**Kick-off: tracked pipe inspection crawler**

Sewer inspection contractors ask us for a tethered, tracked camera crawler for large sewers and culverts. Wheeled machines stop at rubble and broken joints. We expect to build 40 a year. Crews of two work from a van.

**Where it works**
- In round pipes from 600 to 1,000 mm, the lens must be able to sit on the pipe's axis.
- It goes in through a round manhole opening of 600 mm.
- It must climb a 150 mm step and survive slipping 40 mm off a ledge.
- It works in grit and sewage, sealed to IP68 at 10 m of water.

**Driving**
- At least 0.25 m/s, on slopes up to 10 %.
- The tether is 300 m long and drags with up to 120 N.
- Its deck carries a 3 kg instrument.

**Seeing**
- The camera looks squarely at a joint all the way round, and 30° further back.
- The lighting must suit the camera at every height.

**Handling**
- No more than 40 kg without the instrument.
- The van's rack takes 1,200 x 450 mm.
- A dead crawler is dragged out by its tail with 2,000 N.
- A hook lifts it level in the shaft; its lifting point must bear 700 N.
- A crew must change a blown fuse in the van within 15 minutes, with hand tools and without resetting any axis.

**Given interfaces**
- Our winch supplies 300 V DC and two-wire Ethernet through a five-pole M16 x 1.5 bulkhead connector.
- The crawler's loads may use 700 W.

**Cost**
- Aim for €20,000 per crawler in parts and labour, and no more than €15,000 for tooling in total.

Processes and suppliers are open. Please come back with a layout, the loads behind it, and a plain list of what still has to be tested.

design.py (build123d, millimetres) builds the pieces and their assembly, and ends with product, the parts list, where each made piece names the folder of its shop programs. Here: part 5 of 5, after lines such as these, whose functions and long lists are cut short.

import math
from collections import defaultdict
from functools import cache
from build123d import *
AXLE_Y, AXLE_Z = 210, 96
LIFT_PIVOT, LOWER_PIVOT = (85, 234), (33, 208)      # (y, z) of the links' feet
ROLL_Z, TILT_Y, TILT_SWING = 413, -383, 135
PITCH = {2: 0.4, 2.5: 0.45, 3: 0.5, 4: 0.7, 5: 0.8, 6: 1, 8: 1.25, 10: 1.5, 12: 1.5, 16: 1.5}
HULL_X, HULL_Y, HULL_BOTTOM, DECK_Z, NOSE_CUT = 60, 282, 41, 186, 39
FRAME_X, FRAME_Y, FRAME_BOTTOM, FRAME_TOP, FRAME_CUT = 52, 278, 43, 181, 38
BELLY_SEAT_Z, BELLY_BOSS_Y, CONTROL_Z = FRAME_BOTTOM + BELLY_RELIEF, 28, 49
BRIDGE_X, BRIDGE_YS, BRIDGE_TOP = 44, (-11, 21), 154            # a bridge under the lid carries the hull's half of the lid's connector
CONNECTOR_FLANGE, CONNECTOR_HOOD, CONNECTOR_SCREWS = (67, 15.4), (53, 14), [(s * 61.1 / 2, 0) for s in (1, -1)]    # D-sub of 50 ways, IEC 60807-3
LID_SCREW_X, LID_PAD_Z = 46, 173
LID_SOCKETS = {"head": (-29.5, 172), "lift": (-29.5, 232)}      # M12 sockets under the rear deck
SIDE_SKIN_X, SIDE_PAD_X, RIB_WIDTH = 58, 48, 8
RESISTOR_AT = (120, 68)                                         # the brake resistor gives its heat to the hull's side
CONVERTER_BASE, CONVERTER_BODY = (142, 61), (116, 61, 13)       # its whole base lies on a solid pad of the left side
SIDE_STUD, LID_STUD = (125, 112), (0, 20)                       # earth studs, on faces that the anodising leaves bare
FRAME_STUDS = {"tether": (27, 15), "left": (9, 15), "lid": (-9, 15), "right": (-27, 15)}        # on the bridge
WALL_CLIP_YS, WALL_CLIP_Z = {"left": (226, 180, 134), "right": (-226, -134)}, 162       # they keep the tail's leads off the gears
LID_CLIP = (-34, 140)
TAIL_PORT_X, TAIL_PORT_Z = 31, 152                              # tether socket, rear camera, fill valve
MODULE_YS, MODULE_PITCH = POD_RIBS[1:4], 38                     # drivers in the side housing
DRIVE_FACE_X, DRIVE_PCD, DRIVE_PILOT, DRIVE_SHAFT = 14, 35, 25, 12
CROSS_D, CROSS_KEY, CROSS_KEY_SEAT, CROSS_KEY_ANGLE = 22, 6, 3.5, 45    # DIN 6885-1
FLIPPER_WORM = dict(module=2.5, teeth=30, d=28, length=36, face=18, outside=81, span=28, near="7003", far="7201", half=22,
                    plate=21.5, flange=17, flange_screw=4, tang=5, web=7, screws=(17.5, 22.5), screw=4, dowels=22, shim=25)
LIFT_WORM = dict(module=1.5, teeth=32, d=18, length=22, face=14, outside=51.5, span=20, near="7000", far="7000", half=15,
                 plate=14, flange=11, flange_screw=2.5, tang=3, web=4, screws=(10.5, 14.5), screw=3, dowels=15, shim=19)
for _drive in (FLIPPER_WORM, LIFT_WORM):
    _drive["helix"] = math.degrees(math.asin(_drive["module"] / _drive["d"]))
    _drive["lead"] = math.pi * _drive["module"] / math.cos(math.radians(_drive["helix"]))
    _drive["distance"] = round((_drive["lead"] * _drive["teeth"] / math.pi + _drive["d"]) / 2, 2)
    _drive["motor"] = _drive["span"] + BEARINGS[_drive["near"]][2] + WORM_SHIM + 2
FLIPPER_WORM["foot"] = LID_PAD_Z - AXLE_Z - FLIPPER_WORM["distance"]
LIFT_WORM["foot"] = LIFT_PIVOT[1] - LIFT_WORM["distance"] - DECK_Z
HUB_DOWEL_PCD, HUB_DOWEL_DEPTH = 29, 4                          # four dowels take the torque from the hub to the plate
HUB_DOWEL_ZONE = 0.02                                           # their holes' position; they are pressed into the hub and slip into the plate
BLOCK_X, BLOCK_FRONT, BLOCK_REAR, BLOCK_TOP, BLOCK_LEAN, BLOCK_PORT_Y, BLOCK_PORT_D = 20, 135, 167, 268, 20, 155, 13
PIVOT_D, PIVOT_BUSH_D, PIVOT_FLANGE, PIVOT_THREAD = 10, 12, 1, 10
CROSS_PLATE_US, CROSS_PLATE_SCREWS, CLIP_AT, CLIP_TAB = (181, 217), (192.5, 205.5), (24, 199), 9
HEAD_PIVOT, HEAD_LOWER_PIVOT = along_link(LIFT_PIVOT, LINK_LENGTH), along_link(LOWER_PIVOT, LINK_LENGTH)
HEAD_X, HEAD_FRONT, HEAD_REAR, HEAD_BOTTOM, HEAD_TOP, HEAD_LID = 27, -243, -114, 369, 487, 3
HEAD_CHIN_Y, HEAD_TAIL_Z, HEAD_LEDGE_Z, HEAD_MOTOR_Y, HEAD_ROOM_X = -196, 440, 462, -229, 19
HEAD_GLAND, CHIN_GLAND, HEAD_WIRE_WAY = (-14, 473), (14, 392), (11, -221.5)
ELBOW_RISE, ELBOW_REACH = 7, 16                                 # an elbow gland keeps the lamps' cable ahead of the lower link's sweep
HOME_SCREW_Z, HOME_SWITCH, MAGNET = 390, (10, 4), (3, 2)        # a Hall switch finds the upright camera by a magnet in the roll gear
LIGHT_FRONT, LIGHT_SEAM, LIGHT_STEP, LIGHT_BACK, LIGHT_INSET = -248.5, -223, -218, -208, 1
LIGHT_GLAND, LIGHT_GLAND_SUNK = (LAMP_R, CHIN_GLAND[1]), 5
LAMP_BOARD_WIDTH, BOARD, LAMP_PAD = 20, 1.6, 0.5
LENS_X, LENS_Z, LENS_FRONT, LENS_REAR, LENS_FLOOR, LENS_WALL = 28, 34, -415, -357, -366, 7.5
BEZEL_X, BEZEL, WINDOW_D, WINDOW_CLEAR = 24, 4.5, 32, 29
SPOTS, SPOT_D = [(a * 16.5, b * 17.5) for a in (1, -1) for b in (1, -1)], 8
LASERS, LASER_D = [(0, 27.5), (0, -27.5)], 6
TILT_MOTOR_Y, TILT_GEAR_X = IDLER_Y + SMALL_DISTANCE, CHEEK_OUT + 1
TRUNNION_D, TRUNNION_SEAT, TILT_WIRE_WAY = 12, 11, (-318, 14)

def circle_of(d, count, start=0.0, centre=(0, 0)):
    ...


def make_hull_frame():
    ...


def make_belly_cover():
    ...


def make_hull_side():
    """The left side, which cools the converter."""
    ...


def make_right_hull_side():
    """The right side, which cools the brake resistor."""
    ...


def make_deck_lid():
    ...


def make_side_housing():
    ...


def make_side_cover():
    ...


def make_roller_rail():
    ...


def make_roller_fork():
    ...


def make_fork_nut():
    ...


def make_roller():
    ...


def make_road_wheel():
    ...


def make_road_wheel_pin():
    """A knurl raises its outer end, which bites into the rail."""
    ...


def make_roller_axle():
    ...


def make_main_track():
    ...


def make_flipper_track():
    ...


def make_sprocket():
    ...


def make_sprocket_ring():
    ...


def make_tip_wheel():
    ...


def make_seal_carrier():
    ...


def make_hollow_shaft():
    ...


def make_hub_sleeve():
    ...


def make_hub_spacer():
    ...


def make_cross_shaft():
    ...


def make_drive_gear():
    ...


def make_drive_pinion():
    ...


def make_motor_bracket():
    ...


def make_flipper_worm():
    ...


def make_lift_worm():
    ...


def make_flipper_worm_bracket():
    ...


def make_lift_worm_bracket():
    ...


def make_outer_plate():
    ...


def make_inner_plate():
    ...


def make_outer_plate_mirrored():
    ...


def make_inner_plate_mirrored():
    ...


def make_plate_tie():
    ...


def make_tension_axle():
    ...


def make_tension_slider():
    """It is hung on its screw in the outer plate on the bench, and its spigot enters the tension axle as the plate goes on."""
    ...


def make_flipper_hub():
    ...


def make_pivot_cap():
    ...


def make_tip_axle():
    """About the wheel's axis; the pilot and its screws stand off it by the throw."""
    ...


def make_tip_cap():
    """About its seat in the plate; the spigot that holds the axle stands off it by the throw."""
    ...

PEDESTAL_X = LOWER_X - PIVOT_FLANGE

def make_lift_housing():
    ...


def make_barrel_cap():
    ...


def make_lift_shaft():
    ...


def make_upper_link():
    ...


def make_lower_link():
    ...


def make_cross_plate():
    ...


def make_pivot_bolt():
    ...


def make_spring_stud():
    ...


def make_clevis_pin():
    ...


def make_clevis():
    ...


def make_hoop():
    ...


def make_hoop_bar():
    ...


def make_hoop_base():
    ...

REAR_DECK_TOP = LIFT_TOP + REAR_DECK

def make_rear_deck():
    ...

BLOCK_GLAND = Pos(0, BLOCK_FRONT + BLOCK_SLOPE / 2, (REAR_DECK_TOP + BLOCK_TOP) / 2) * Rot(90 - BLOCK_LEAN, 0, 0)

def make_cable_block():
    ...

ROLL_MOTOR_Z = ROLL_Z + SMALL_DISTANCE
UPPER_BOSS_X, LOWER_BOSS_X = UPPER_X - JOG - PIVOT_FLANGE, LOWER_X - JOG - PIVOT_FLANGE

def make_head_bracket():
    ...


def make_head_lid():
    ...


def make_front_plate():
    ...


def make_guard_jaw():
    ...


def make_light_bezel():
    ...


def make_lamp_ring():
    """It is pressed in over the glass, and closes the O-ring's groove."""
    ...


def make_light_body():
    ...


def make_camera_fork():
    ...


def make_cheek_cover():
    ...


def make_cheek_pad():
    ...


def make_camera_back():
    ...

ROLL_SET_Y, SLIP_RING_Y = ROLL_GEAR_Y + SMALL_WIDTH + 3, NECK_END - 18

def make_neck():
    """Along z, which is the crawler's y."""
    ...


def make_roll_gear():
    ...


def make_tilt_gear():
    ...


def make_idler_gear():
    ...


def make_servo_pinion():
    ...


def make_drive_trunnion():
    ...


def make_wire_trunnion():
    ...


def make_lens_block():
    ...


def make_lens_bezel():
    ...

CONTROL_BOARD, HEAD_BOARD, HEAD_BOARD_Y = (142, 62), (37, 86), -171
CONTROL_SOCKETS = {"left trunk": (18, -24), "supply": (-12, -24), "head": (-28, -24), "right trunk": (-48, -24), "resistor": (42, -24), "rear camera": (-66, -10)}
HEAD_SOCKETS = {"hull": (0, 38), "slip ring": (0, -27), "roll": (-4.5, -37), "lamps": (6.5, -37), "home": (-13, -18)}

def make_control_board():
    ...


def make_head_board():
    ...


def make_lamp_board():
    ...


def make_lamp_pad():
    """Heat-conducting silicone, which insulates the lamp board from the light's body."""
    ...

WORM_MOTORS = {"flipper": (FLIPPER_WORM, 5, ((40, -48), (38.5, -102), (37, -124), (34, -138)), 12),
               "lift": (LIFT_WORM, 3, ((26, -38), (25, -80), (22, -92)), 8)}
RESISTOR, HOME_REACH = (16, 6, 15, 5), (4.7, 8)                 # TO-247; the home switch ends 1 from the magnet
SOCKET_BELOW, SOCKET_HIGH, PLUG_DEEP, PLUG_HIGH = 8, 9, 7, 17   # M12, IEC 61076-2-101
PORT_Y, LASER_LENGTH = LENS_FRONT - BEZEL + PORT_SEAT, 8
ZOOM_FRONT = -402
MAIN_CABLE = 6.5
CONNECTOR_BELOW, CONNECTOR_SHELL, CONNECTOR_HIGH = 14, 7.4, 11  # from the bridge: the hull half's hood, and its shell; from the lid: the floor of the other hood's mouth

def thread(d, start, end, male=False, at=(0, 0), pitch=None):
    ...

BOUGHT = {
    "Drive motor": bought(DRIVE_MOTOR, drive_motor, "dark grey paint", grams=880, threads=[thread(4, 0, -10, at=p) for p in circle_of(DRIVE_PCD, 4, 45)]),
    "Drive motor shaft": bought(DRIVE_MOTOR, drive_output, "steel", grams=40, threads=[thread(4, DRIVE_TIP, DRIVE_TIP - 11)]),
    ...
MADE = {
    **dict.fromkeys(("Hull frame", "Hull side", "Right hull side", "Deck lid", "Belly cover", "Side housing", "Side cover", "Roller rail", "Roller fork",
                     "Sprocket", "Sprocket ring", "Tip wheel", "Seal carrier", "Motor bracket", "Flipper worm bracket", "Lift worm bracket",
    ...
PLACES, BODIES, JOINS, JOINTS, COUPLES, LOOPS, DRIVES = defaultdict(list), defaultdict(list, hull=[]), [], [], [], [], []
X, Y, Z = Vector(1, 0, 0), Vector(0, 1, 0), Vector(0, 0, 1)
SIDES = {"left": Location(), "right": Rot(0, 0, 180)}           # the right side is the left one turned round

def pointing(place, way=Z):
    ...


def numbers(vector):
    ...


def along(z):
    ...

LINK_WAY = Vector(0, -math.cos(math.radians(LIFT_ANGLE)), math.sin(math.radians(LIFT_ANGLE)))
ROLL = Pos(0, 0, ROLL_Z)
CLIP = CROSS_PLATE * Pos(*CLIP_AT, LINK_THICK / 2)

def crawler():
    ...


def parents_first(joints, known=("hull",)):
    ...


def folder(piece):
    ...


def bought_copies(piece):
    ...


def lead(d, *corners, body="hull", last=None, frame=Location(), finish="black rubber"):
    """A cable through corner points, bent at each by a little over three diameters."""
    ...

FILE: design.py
def hull_leads():
    top, tail, earth = HULL_X + 16, FRAME_Y - 12, "green and yellow plastic"
    worm_z, plug_z, hood_z, lid_z, lug_z = AXLE_Z + FLIPPER_WORM["distance"], CONTROL_Z + 6, BRIDGE_TOP - CONNECTOR_BELOW, LID_PAD_Z - 5, BRIDGE_TOP + 1.2
    clip_x, hood_y, converter_z = FRAME_X - MAIN_CABLE / 2 - 1, CONNECTOR_HOOD[1] / 2, AXLE_Z + CONVERTER_BODY[1] / 2 - 0.5
    sheath_end, resistor = WALL_CLIP_YS["left"][-1] - CLIP_TAB, (RESISTOR[3] / 2 - SIDE_PAD_X, -RESISTOR_AT[0])

    def control(name, *zs, beside=0.0):
        """Up from a socket of the control board."""
        u, v = CONTROL_SOCKETS[name]
        return [(v, beside - u, z) for z in (plug_z, *zs)]

    def from_tail(s):
        """From a fitting in the tail into the first clip of that side."""
        return (s * TAIL_PORT_X, tail, TAIL_PORT_Z), (s * TAIL_PORT_X, tail - 10.5, TAIL_PORT_Z), (s * clip_x, tail - 27, WALL_CLIP_Z)

    def from_stud(name):
        x, y = FRAME_STUDS[name]
        return (x, y + 3.5, lug_z), (x, y + 12, lug_z)

    def under_lid(name, beside, x):
        """From a socket of the lid, through its clip, to its connector."""
        port, run = LID_SOCKETS[name], LID_CLIP[0] + beside
        return lead(3, (*port, DECK_Z - SOCKET_BELOW), (*port, lid_z), (run, port[1] - 20, lid_z), (run, 32, lid_z), (x, 16, lid_z), (x, hood_y, lid_z))

    def side_lug(s):
        return (s * 42, s * SIDE_STUD[0], 140), (s * (SIDE_PAD_X - 1.2), s * SIDE_STUD[0], SIDE_STUD[1] + 3.5)

    return [
        # the tether's cores stay in their sheath and its three clips until they are past the drive gear
        lead(MAIN_CABLE, *from_tail(1), (clip_x, sheath_end, WALL_CLIP_Z)),
        lead(4, (clip_x, sheath_end, WALL_CLIP_Z + 1.2), (clip_x, 45, WALL_CLIP_Z + 1.2), (41, 45, converter_z)),
        lead(2.5, (clip_x + 0.5, sheath_end, WALL_CLIP_Z - 2), (clip_x + 0.5, 112, WALL_CLIP_Z - 2), (28, 108, 144), (28, 108, 89), (108, 108, 89), (108, -60, 89), (top, -60, 89)),
        lead(2, (clip_x - 2, sheath_end, WALL_CLIP_Z - 1), (clip_x - 2, 119, WALL_CLIP_Z - 1), (38, 108, 161), (38, 26, 161),
             (FRAME_STUDS["tether"][0] + 2.5, FRAME_STUDS["tether"][1] + 2.5, lug_z), finish=earth),
        lead(2, *from_stud("left"), (38, 27, 140), (38, 100, 140), *side_lug(1), finish=earth),
        lead(2, *from_stud("right"), (-42, 27, 140), *side_lug(-1), finish=earth),
        lead(2, *from_stud("lid"), (FRAME_STUDS["lid"][0], 27, hood_z + 1.5), (FRAME_STUDS["lid"][0], hood_y, hood_z + 1.5), finish=earth),
        lead(2, (0, hood_y, lid_z - 2), (0, hood_y + 4, lid_z - 2), (0, LID_STUD[1] - 3.5, LID_PAD_Z - 1.2), finish=earth),
        # the control board's leads rise in loose bows, which let the belly's cover come down and swing open
        lead(4, *control("supply", 72), (-34, 12, 88), (-34, 12, 141), (-34, -20, 141), (41, -20, 141), (41, -20, converter_z)),
        # each trunk is a signal cable, and beside it a power cable of four cores 0.75 mm2
        lead(4, *control("left trunk", 121, beside=-2.5), (26, -20.5, 121), (26, -104, 121), (41, -104, AXLE_Z), (96, -104, AXLE_Z), (96, -74, AXLE_Z), (top, -74, AXLE_Z)),
        lead(4, *control("left trunk", 121, beside=2.5), (31, -15.5, 121), (31, -104, 121), (44, -104, 101), (102, -104, 101), (102, -6, 101), (top, -6, 101)),
        lead(4, *control("right trunk", 70, beside=2.5), (-42, 50.5, 88), (-42, 50.5, 130), (-42, 98, 130), (-42, 98, 92), (-96, 98, 92), (-96, 71, 92), (-top, 71, 92)),
        lead(4, *control("right trunk", 70, beside=-2.5), (-42, 45.5, 88), (-42, 45.5, 135), (-42, 110, 135), (-42, 110, 92), (-102, 110, 92), (-102, 6, 92), (-top, 6, 92)),
        lead(3, *control("resistor", 70), (-44, -42, 90), (-44, -42, 132), (*resistor, 132), (*resistor, RESISTOR_AT[1] + RESISTOR[2])),
        lead(2.5, *from_tail(-1), (-clip_x, 88, WALL_CLIP_Z), (-37, 88, 145), (-37, 88, 68), *reversed(control("rear camera", 68))),
        lead(3, (2, 0, hood_z), (2, 0, 68), (14, 48, 68), (-6, 48, 68), *reversed(control("head", 68))),
        lead(3, (-9, 0, hood_z), (-9, 0, 123), (-31, 40, 123), (-33, 104, 123), (-33, 104, 101), (-110, 104, 101), (-110, 66, 101), (-top, 66, 101)),
        under_lid("lift", -1.5, -18),
        under_lid("head", 1.5, -12),
        *(cable for frame in SIDES.values() for cable in (
            lead(3.5, (DRIVE_FACE_X + 2, 60, AXLE_Z), (28, 60, AXLE_Z), (28, 99, AXLE_Z), (96, 99, AXLE_Z), (96, 72, AXLE_Z), (top, 72, AXLE_Z), frame=frame),
            lead(3.5, (19, 60, worm_z), (31, 60, worm_z), (29, 30, 164.5), (17, 18, 164.5), (17, hood_y, 164.5), frame=frame),
            lead(3.5, (17, 0, hood_z), (17, 0, 127), (29, 40, 127), (35, 107, 127), (35, 107, 102), (114, 107, 102), (114, 0, 102), (top, 0, 102), frame=frame),
            *(lead(3.5, (top, y - 50, AXLE_Z), (90, y - 50, AXLE_Z), (90, y - 16, AXLE_Z), (top, y - 16, AXLE_Z), frame=frame) for y in MODULE_YS[1:]))),
    ]


def cables():
    lift_z, (way_x, way_y), head_port, lift_port = DECK_Z + LIFT_WORM["foot"], HEAD_WIRE_WAY, LID_SOCKETS["head"], LID_SOCKETS["lift"]
    plug_z, loop_z, wire_z, over_lid = HEAD_LEDGE_Z + 9, HEAD_TOP - 3, ROLL_Z + TILT_WIRE_WAY[1], DECK_Z + SOCKET_HIGH + PLUG_HIGH
    lift_end = LIFT_PIVOT[0] + LIFT_WORM["motor"] - WORM_MOTORS["lift"][2][-1][1]

    def from_head(name, z=loop_z):
        x, y = HEAD_SOCKETS[name]
        return (x, HEAD_BOARD_Y + y, plug_z), (x, HEAD_BOARD_Y + y, z)

    (chin_x, chin_z), elbow_y = CHIN_GLAND, HEAD_CHIN_Y + ELBOW_RISE
    spout = (chin_x + ELBOW_REACH - 7, elbow_y, chin_z)         # the lamp cable's sheath ends here
    gland_in, gland_out = (BLOCK_GLAND * along(-8)).position, pointing(BLOCK_GLAND)
    clip, cores = (CLIP * along(MAIN_CABLE / 2 + 1)).position, ((-0.8, "red plastic"), (0.8, "black plastic"))
    # the blue cable bows aside: 236 lie below its clip, of which the lowest lift takes 226, and 151 above, of which the highest takes 146.
    # The head's gland lies across from the clip, so the upper loop winds open and bends on 3.6 diameters or more at any lift.
    blue = [("hull", gland_in, gland_out), ("hull", gland_in + gland_out * 32, gland_out), ("hull", (-9, 82, 283), (-0.7, -0.6, 0.4)),
            ("lift", (-23, 25, 353), (0.5, -0.85, 0.2)), ("lift", clip - LINK_WAY * 10, LINK_WAY), ("lift", clip + LINK_WAY * 5, LINK_WAY),
            ("lift", (24, -72, 386), (0, -0.5, 0.85)), ("lift", (12, -64, 422), (-0.4, 0.8, 0.5)), ("lift", (-10, -54, 465), (-0.2, -0.65, 0.7)),
            ("head", (HEAD_GLAND[0], HEAD_REAR + 22, HEAD_GLAND[1]), -Y), ("head", (HEAD_GLAND[0], HEAD_REAR - 17, HEAD_GLAND[1]), -Y)]
    return [
        {"d": MAIN_CABLE, "finish": "#2aa9f0 plastic", "through": [[body, numbers(at), numbers(way)] for body, at, way in blue]},
        *hull_leads(),
        lead(3, (0, lift_end, lift_z), (0, lift_end + 11, lift_z), (0, lift_end + 11, 224), (*lift_port, 224), (*lift_port, over_lid)),
        lead(3, gland_in, gland_in - gland_out * 8.5, (0, BLOCK_PORT_Y - 0.5, 224), (*head_port, 224), (*head_port, over_lid)),
        lead(1.5, *from_head("hull"), (HEAD_GLAND[0], HEAD_REAR - 23, loop_z), (HEAD_GLAND[0], HEAD_REAR - 23, HEAD_GLAND[1]), (HEAD_GLAND[0], HEAD_REAR - 17, HEAD_GLAND[1]), body="head"),
        lead(2, *from_head("roll"), (-4, -222, loop_z), (-4, -222, ROLL_MOTOR_Z + 6.9), body="head"),
        lead(2, *from_head("slip ring"), (way_x - 1.2, way_y, loop_z), (way_x - 1.2, way_y, 423), (way_x, -208, 416), (0, -206, ROLL_Z), (0, SLIP_RING_Y + 24, ROLL_Z), body="head"),
        lead(2, *from_head("lamps"), (way_x + 1.6, way_y, loop_z), (way_x + 1.6, way_y, 420), (chin_x - 1, way_y, chin_z), (chin_x, elbow_y, chin_z), spout, body="head"),
        lead(1.5, *from_head("home", loop_z - 2.5), (way_x + 4.5, way_y, loop_z - 2.5), (way_x + 4.5, way_y, HOME_SCREW_Z + 2),
             (way_x + 4.5, HEAD_MOTOR_Y - 5, HOME_SCREW_Z + 2), (HOME_SWITCH[0] / 2 - 0.5, HEAD_MOTOR_Y - 5, HOME_SCREW_Z + 2), body="head"),
        lead(3, spout, (LIGHT_GLAND[0], elbow_y, chin_z), (LIGHT_GLAND[0], LIGHT_SEAM + BOARD, LIGHT_GLAND[1]), body="head"),
        lead(1.5, (2, SLIP_RING_Y, ROLL_Z), (2, TILT_MOTOR_Y + 7.8, ROLL_Z), body="camera roll"),
        lead(1.5, (-2, SLIP_RING_Y, ROLL_Z), (-2, -306, ROLL_Z), (-8, -306, wire_z), (-18, TILT_WIRE_WAY[0], wire_z), (-41, TILT_WIRE_WAY[0], wire_z),
             (-41, TILT_Y, ROLL_Z), (-17, TILT_Y, ROLL_Z), body="camera roll", last="camera tilt"),
        *(lead(0.8, (x + u, PORT_Y, z), (0.9 * x + u, ZOOM_FRONT, 0.75 * z), body="camera tilt", frame=ROLL, finish=finish) for x, z in SPOTS for u, finish in cores),
        *(lead(0.8, (u, PORT_Y + LASER_LENGTH, z), (u, ZOOM_FRONT - 1.5, z), (u, ZOOM_FRONT + 0.5, 0.58 * z), body="camera tilt", frame=ROLL, finish=finish)
          for _, z in LASERS for u, finish in cores),
    ]


if __name__ == "__main__":
    order = crawler()
    assembly = Compound(children=[
        *[place * make_hull_frame() for place in PLACES["Hull frame"]],  # Hull frame
        *[place * make_hull_side() for place in PLACES["Hull side"]],  # Hull side
        *[place * make_hollow_shaft() for place in PLACES["Hollow shaft"]],  # Hollow shaft
        *[place * make_seal_carrier() for place in PLACES["Seal carrier"]],  # Seal carrier
        *[place * make_drive_gear() for place in PLACES["Drive gear"]],  # Drive gear
        *[place * make_motor_bracket() for place in PLACES["Motor bracket"]],  # Motor bracket
        *[place * make_drive_pinion() for place in PLACES["Drive pinion"]],  # Drive pinion
        *[place * make_cross_shaft() for place in PLACES["Cross shaft"]],  # Cross shaft
        *[place * make_right_hull_side() for place in PLACES["Right hull side"]],  # Right hull side
        *[place * make_deck_lid() for place in PLACES["Deck lid"]],  # Deck lid
        *[place * make_flipper_worm_bracket() for place in PLACES["Flipper worm bracket"]],  # Flipper worm bracket
        *[place * make_flipper_worm() for place in PLACES["Flipper worm"]],  # Flipper worm
        *[place * make_belly_cover() for place in PLACES["Belly cover"]],  # Belly cover
        *[place * make_control_board() for place in PLACES["Control board"]],  # Control board
        *[place * make_lift_shaft() for place in PLACES["Lift shaft"]],  # Lift shaft
        *[place * make_lift_worm_bracket() for place in PLACES["Lift worm bracket"]],  # Lift worm bracket
        *[place * make_lift_worm() for place in PLACES["Lift worm"]],  # Lift worm
        *[place * make_lift_housing() for place in PLACES["Lift housing"]],  # Lift housing
        *[place * make_barrel_cap() for place in PLACES["Barrel cap"]],  # Barrel cap
        *[place * make_rear_deck() for place in PLACES["Rear deck"]],  # Rear deck
        *[place * make_cable_block() for place in PLACES["Cable block"]],  # Cable block
        *[place * make_upper_link() for place in PLACES["Upper link"]],  # Upper link
        *[place * make_hoop() for place in PLACES["Hoop"]],  # Hoop
        *[place * make_hoop_bar() for place in PLACES["Hoop bar"]],  # Hoop bar
        *[place * make_hoop_base() for place in PLACES["Hoop base"]],  # Hoop base
        *[place * make_clevis() for place in PLACES["Clevis"]],  # Clevis
        *[place * make_spring_stud() for place in PLACES["Spring stud"]],  # Spring stud
        *[place * make_clevis_pin() for place in PLACES["Clevis pin"]],  # Clevis pin
        *[place * make_cross_plate() for place in PLACES["Cross plate"]],  # Cross plate
        *[place * make_head_bracket() for place in PLACES["Head bracket"]],  # Head bracket
        *[place * make_servo_pinion() for place in PLACES["Servo pinion"]],  # Servo pinion
        *[place * make_head_board() for place in PLACES["Head board"]],  # Head board
        *[place * make_light_bezel() for place in PLACES["Light bezel"]],  # Light bezel
        *[place * make_lamp_ring() for place in PLACES["Lamp ring"]],  # Lamp ring
        *[place * make_light_body() for place in PLACES["Light body"]],  # Light body
        *[place * make_lamp_pad() for place in PLACES["Lamp pad"]],  # Lamp pad
        *[place * make_lamp_board() for place in PLACES["Lamp board"]],  # Lamp board
        *[place * make_front_plate() for place in PLACES["Front plate"]],  # Front plate
        *[place * make_guard_jaw() for place in PLACES["Guard jaw"]],  # Guard jaw
        *[place * make_lens_block() for place in PLACES["Lens block"]],  # Lens block
        *[place * make_lens_bezel() for place in PLACES["Lens bezel"]],  # Lens bezel
        *[place * make_camera_fork() for place in PLACES["Camera fork"]],  # Camera fork
        *[place * make_drive_trunnion() for place in PLACES["Drive trunnion"]],  # Drive trunnion
        *[place * make_tilt_gear() for place in PLACES["Tilt gear"]],  # Tilt gear
        *[place * make_wire_trunnion() for place in PLACES["Wire trunnion"]],  # Wire trunnion
        *[place * make_idler_gear() for place in PLACES["Idler gear"]],  # Idler gear
        *[place * make_cheek_cover() for place in PLACES["Cheek cover"]],  # Cheek cover
        *[place * make_cheek_pad() for place in PLACES["Cheek pad"]],  # Cheek pad
        *[place * make_camera_back() for place in PLACES["Camera back"]],  # Camera back
        *[place * make_neck() for place in PLACES["Neck"]],  # Neck
        *[place * make_roll_gear() for place in PLACES["Roll gear"]],  # Roll gear
        *[place * make_head_lid() for place in PLACES["Head lid"]],  # Head lid
        *[place * make_pivot_bolt() for place in PLACES["Pivot bolt"]],  # Pivot bolt
        *[place * make_lower_link() for place in PLACES["Lower link"]],  # Lower link
        *[place * make_sprocket() for place in PLACES["Sprocket"]],  # Sprocket
        *[place * make_sprocket_ring() for place in PLACES["Sprocket ring"]],  # Sprocket ring
        *[place * make_main_track() for place in PLACES["Main track"]],  # Main track
        *[place * make_hub_sleeve() for place in PLACES["Hub sleeve"]],  # Hub sleeve
        *[place * make_side_housing() for place in PLACES["Side housing"]],  # Side housing
        *[place * make_roller_rail() for place in PLACES["Roller rail"]],  # Roller rail
        *[place * make_road_wheel() for place in PLACES["Road wheel"]],  # Road wheel
        *[place * make_road_wheel_pin() for place in PLACES["Road wheel pin"]],  # Road wheel pin
        *[place * make_roller_fork() for place in PLACES["Roller fork"]],  # Roller fork
        *[place * make_fork_nut() for place in PLACES["Fork nut"]],  # Fork nut
        *[place * make_roller_axle() for place in PLACES["Roller axle"]],  # Roller axle
        *[place * make_roller() for place in PLACES["Roller"]],  # Roller
        *[place * make_side_cover() for place in PLACES["Side cover"]],  # Side cover
        *[place * make_inner_plate() for place in PLACES["Inner plate"]],  # Inner plate
        *[place * make_plate_tie() for place in PLACES["Plate tie"]],  # Plate tie
        *[place * make_tension_axle() for place in PLACES["Tension axle"]],  # Tension axle
        *[place * make_hub_spacer() for place in PLACES["Hub spacer"]],  # Hub spacer
        *[place * make_tip_wheel() for place in PLACES["Tip wheel"]],  # Tip wheel
        *[place * make_flipper_track() for place in PLACES["Flipper track"]],  # Flipper track
        *[place * make_tip_cap() for place in PLACES["Tip cap"]],  # Tip cap
        *[place * make_tip_axle() for place in PLACES["Tip axle"]],  # Tip axle
        *[place * make_flipper_hub() for place in PLACES["Flipper hub"]],  # Flipper hub
        *[place * make_outer_plate() for place in PLACES["Outer plate"]],  # Outer plate
        *[place * make_tension_slider() for place in PLACES["Tension slider"]],  # Tension slider
        *[place * make_pivot_cap() for place in PLACES["Pivot cap"]],  # Pivot cap
        *[place * make_inner_plate_mirrored() for place in PLACES["Inner plate mirrored"]],  # Inner plate mirrored
        *[place * make_outer_plate_mirrored() for place in PLACES["Outer plate mirrored"]],  # Outer plate mirrored
        *bought_copies("Axle circlip"),  # Axle circlip
        *bought_copies("Axle lip seal"),  # Axle lip seal
        *bought_copies("Axle wear sleeve"),  # Axle wear sleeve
        *bought_copies("Back seal"),  # Back seal
        *bought_copies("Barrel seal"),  # Barrel seal
        *bought_copies("Bearing 6801 inner"),  # Bearing 6801 inner
        *bought_copies("Bearing 6801 outer"),  # Bearing 6801 outer
        *bought_copies("Bearing 6804 inner"),  # Bearing 6804 inner
        *bought_copies("Bearing 6804 outer"),  # Bearing 6804 outer
        *bought_copies("Bearing 6807 inner"),  # Bearing 6807 inner
        *bought_copies("Bearing 6807 outer"),  # Bearing 6807 outer
        *bought_copies("Bearing 6901 inner"),  # Bearing 6901 inner
        *bought_copies("Bearing 6901 outer"),  # Bearing 6901 outer
        *bought_copies("Bearing 6907 inner"),  # Bearing 6907 inner
        *bought_copies("Bearing 6907 outer"),  # Bearing 6907 outer
        *bought_copies("Bearing 7000 inner"),  # Bearing 7000 inner
        *bought_copies("Bearing 7000 outer"),  # Bearing 7000 outer
        *bought_copies("Bearing 7003 inner"),  # Bearing 7003 inner
        *bought_copies("Bearing 7003 outer"),  # Bearing 7003 outer
        *bought_copies("Bearing 7201 inner"),  # Bearing 7201 inner
        *bought_copies("Bearing 7201 outer"),  # Bearing 7201 outer
        *bought_copies("Belly cord"),  # Belly cord
        *bought_copies("Board spacer"),  # Board spacer
        *bought_copies("Brake resistor"),  # Brake resistor
        *bought_copies("Buffer"),  # Buffer
        *bought_copies("Button screw M5x10"),  # Button screw M5x10
        *bought_copies("Button screw M5x60"),  # Button screw M5x60
        *bought_copies("Cable block cord"),  # Cable block cord
        *bought_copies("Cable clip"),  # Cable clip
        *bought_copies("Cable gland"),  # Cable gland
        *bought_copies("Camera motor"),  # Camera motor
        *bought_copies("Camera motor shaft"),  # Camera motor shaft
        *bought_copies("Camera window"),  # Camera window
        *bought_copies("Cap screw M2.5x10"),  # Cap screw M2.5x10
        *bought_copies("Cap screw M2.5x30"),  # Cap screw M2.5x30
        *bought_copies("Cap screw M2.5x5"),  # Cap screw M2.5x5
        *bought_copies("Cap screw M2.5x6"),  # Cap screw M2.5x6
        *bought_copies("Cap screw M2.5x8"),  # Cap screw M2.5x8
        *bought_copies("Cap screw M2x6"),  # Cap screw M2x6
        *bought_copies("Cap screw M3x10"),  # Cap screw M3x10
        *bought_copies("Cap screw M3x20"),  # Cap screw M3x20
        *bought_copies("Cap screw M3x50"),  # Cap screw M3x50
        *bought_copies("Cap screw M3x6"),  # Cap screw M3x6
        *bought_copies("Cap screw M3x8"),  # Cap screw M3x8
        *bought_copies("Cap screw M4x10"),  # Cap screw M4x10
        *bought_copies("Cap screw M4x12"),  # Cap screw M4x12
        *bought_copies("Cap screw M4x14"),  # Cap screw M4x14
        *bought_copies("Cap screw M4x16"),  # Cap screw M4x16
        *bought_copies("Cap screw M4x20"),  # Cap screw M4x20
        *bought_copies("Cap screw M4x40"),  # Cap screw M4x40
        *bought_copies("Cap screw M4x70"),  # Cap screw M4x70
        *bought_copies("Cap screw M5x12"),  # Cap screw M5x12
        *bought_copies("Carrier circlip"),  # Carrier circlip
        *bought_copies("Carrier seal"),  # Carrier seal
        *bought_copies("Cheek grommet"),  # Cheek grommet
        *bought_copies("Cheek seal"),  # Cheek seal
        *bought_copies("Converter"),  # Converter
        *bought_copies("Cross shaft bush"),  # Cross shaft bush
        *bought_copies("Cross shaft lip seal"),  # Cross shaft lip seal
        *bought_copies("Cross wear sleeve"),  # Cross wear sleeve
        *bought_copies("Deck grommet"),  # Deck grommet
        *bought_copies("Dowel"),  # Dowel
        *bought_copies("Drive motor"),  # Drive motor
        *bought_copies("Drive motor shaft"),  # Drive motor shaft
        *bought_copies("E-clip"),  # E-clip
        *bought_copies("Earth lug"),  # Earth lug
        *bought_copies("Elbow gland"),  # Elbow gland
        *bought_copies("Fill valve"),  # Fill valve
        *bought_copies("Flipper band"),  # Flipper band
        *bought_copies("Flipper motor"),  # Flipper motor
        *bought_copies("Flipper motor shaft"),  # Flipper motor shaft
        *bought_copies("Flipper wheel"),  # Flipper wheel
        *bought_copies("Flipper worm shim"),  # Flipper worm shim
        *bought_copies("Gas spring cylinder"),  # Gas spring cylinder
        *bought_copies("Gas spring eye"),  # Gas spring eye
        *bought_copies("Gas spring rod"),  # Gas spring rod
        *bought_copies("Head front cord"),  # Head front cord
        *bought_copies("Head seal"),  # Head seal
        *bought_copies("Home magnet"),  # Home magnet
        *bought_copies("Home switch"),  # Home switch
        *bought_copies("Hub dowel"),  # Hub dowel
        *bought_copies("Hub key"),  # Hub key
        *bought_copies("Hull connector"),  # Hull connector
        *bought_copies("Hull side cord"),  # Hull side cord
        *bought_copies("Lamp glass"),  # Lamp glass
        *bought_copies("Lamp seal"),  # Lamp seal
        *bought_copies("Laser"),  # Laser
        *bought_copies("Lens seal"),  # Lens seal
        *bought_copies("Lid connector"),  # Lid connector
        *bought_copies("Lid cord"),  # Lid cord
        *bought_copies("Lid dowel"),  # Lid dowel
        *bought_copies("Lid plug"),  # Lid plug
        *bought_copies("Lid socket"),  # Lid socket
        *bought_copies("Lift base cord"),  # Lift base cord
        *bought_copies("Lift circlip"),  # Lift circlip
        *bought_copies("Lift lip seal"),  # Lift lip seal
        *bought_copies("Lift motor"),  # Lift motor
        *bought_copies("Lift motor shaft"),  # Lift motor shaft
        *bought_copies("Lift shaft bush"),  # Lift shaft bush
        *bought_copies("Lift thrust washer"),  # Lift thrust washer
        *bought_copies("Lift wheel"),  # Lift wheel
        *bought_copies("Lift wheel key"),  # Lift wheel key
        *bought_copies("Lift worm shim"),  # Lift worm shim
        *bought_copies("Light seal"),  # Light seal
        *bought_copies("Link key"),  # Link key
        *bought_copies("Link washer"),  # Link washer
        *bought_copies("Main band"),  # Main band
        *bought_copies("Motor driver"),  # Motor driver
        *bought_copies("Neck circlip"),  # Neck circlip
        *bought_copies("Neck lip seal"),  # Neck lip seal
        *bought_copies("Neck seal"),  # Neck seal
        *bought_copies("Pinion washer"),  # Pinion washer
        *bought_copies("Pivot bush"),  # Pivot bush
        *bought_copies("Rear camera"),  # Rear camera
        *bought_copies("Rear deck cord"),  # Rear deck cord
        *bought_copies("Reflector"),  # Reflector
        *bought_copies("Set screw M3x4"),  # Set screw M3x4
        *bought_copies("Shoulder screw"),  # Shoulder screw
        *bought_copies("Side grommet"),  # Side grommet
        *bought_copies("Side housing cord"),  # Side housing cord
        *bought_copies("Slip ring rotor"),  # Slip ring rotor
        *bought_copies("Slip ring stator"),  # Slip ring stator
        *bought_copies("Small gland"),  # Small gland
        *bought_copies("Spot lamp"),  # Spot lamp
        *bought_copies("Stop pin"),  # Stop pin
        *bought_copies("Sunk screw M2.5x10"),  # Sunk screw M2.5x10
        *bought_copies("Sunk screw M2.5x12"),  # Sunk screw M2.5x12
        *bought_copies("Sunk screw M2.5x6"),  # Sunk screw M2.5x6
        *bought_copies("Sunk screw M2.5x8"),  # Sunk screw M2.5x8
        *bought_copies("Sunk screw M3x10"),  # Sunk screw M3x10
        *bought_copies("Sunk screw M3x12"),  # Sunk screw M3x12
        *bought_copies("Sunk screw M3x14"),  # Sunk screw M3x14
        *bought_copies("Sunk screw M4x10"),  # Sunk screw M4x10
        *bought_copies("Sunk screw M4x12"),  # Sunk screw M4x12
        *bought_copies("Sunk screw M4x16"),  # Sunk screw M4x16
        *bought_copies("Sunk screw M4x8"),  # Sunk screw M4x8
        *bought_copies("Sunk screw M6x16"),  # Sunk screw M6x16
        *bought_copies("Tension screw"),  # Tension screw
        *bought_copies("Tether modem"),  # Tether modem
        *bought_copies("Tether socket"),  # Tether socket
        *bought_copies("Thrust washer"),  # Thrust washer
        *bought_copies("Tow eye"),  # Tow eye
        *bought_copies("Trunnion seal"),  # Trunnion seal
        *bought_copies("Wheel key"),  # Wheel key
        *bought_copies("Zoom camera"),  # Zoom camera
    ])
    pieces = {piece: BOUGHT[piece][1] if piece in BOUGHT else {"folder": folder(piece), "material": MADE[piece][0], "finish": MADE[piece][1]} for piece in PLACES}
    pieces["Pivot bolt"]["threads"] = [thread(8, -2, -PIVOT_THREAD, True)]
    for piece, holes in (("Lift housing", [(PEDESTAL_X, LOWER_PIVOT)]), ("Head bracket", [(UPPER_BOSS_X, HEAD_PIVOT), (LOWER_BOSS_X, HEAD_LOWER_PIVOT)])):
        pieces[piece]["threads"] = [{"male": False, "d": 8, "pitch": PITCH[8], "from": [s * x, *at], "to": [s * (x - PIVOT_THREAD - 2), *at]} for x, at in holes for s in (1, -1)]
    product = {
        "name": "Tracked pipe inspection crawler",
        "yearly": 40,
        "pieces": pieces,
        "bodies": BODIES,
        "joins": JOINS,
        "joints": parents_first(JOINTS),
        "loops": LOOPS,
        "couples": COUPLES,
        "drives": DRIVES,
        "tolerances": {piece: {"features": [{"at": numbers((*at, HUB_DOWEL_DEPTH / 2)), "size": "H7", "position": HUB_DOWEL_ZONE} for at in circle_of(HUB_DOWEL_PCD, 4, turn)]}
                       for piece, turn in (("Flipper hub", 0), ("Outer plate", CROSS_KEY_ANGLE), ("Outer plate mirrored", CROSS_KEY_ANGLE))},
        "tools": [{"on": "Rear deck-1", "at": [0, 210, REAR_DECK_TOP], "payload_kg": 3}, {"on": "Lens bezel-1", "at": [0, LENS_FRONT - BEZEL, ROLL_Z], "payload_kg": 0}],
        # Supply rails
        #   300 V, 2.6 A: the tether's socket to the converter. The stop button is at the surface and cuts this rail, and with it every drive.
        #   Earth: the socket's earth pin to a stud on the frame; three more studs there bond each side and, through its connector, the lid.
        #   48 V, 14.5 A: the converter to the control board, then through a 7 A fuse and a trunk with CAN to each side housing.
        #     All loads together draw 8.2 A at their ratings, and 13.8 A at their peaks.
        #     Above 52 V a chopper on the control board sends what the motors give back into the brake resistor, up to 100 W.
        #   24 V, 2 A: made on the control board; 1.1 A from 48 V. A fuse of 0.5 A feeds the rear camera, and one of 1.5 A the head,
        #     through the lid's connector, its socket and the blue cable. There the lamps have a fuse of 0.75 A, and the slip ring one of 0.5 A.
        #   3.3 V, 0.2 A: the control board makes its own, and its chopper's 12 V, straight from 48 V, so the crawler drives out with the 24 V shorted.
        #     The head board makes its own from 24 V.
        # Loads, in A from the 48 V rail, rated and peak
        #   Drive motors, 1.7 and 3.4 (4 and 8 in their windings), with Hall sensors and encoders: one driver in each side housing, one cable each.
        #   Flipper motors, 1.7 and 2.7, with brakes and encoders: through the lid's connector, the middle driver of each side housing,
        #     whose brake output lifts the brake.
        #   Lift motor, 0.3 and 0.5, with encoder: the third driver on the right, through the lid's connector and its other socket.
        #   Tether modem: its pair comes from the socket; CAN and the single Ethernet pair of each camera reach it in the left trunk.
        # Loads on the 24 V rail
        #   Roll and tilt motors, 0.3 A, with encoders: the head board's two bridges; tilt through the slip ring.
        #   Home switch of the roll: an input of the head board. The tilt finds its stop at a third of its current.
        #   Six lamps, 0.37 A: a switch on the head board, through two glands to the lamp board.
        #   Zoom camera, spot lamps and lasers: through the slip ring and the hollow trunnion.
        # A cable passes its glands with its contacts crimped on; they are pushed into their plugs' housings afterwards.
        "cables": cables(),
        # Screws and pivot bolts go in with medium threadlocker, which seals their threads; gears, worms and seals with grease;
        # keys, squares and dowels in the wet with a jointing compound.
        "order": order,
        "show": [{"move": {"left drive": 240, "right drive": 240, "front flippers": 50, "rear flippers": 25, "lift": -38}, "seconds": 1.8},
                 {"move": {"left drive": 420, "right drive": 420, "front flippers": 0, "rear flippers": 90, "lift": 22}, "seconds": 1.8},
                 {"light": True, "seconds": 0.3},
                 {"move": {"camera tilt": 90}, "seconds": 0.8},
                 {"move": {"camera roll": 360}, "seconds": 1.6, "steady": True},
                 {"move": {"camera tilt": 0, "lift": 0, "rear flippers": 0}, "seconds": 1}],
        "carries": [{"on": ["Rear deck-1"], "newtons": 30}],
        # The crawler goes down a manhole nose first, by the tow eye; the hoop takes the hook that then swings it level.
        "spec": {"grams": 34000, "volts": 300, "watts": 700, "ip": 68, "loads": [
            {"on": "Tow eye-1", "newtons": 2000, "way": [0, 1, 0]}, {"on": "Hoop-1", "newtons": 700, "way": [0, -0.75, 0.66]},
            *({"joint": drive["joint"], "newton_metres": drive["rated"]} for drive in DRIVES)]},
    }
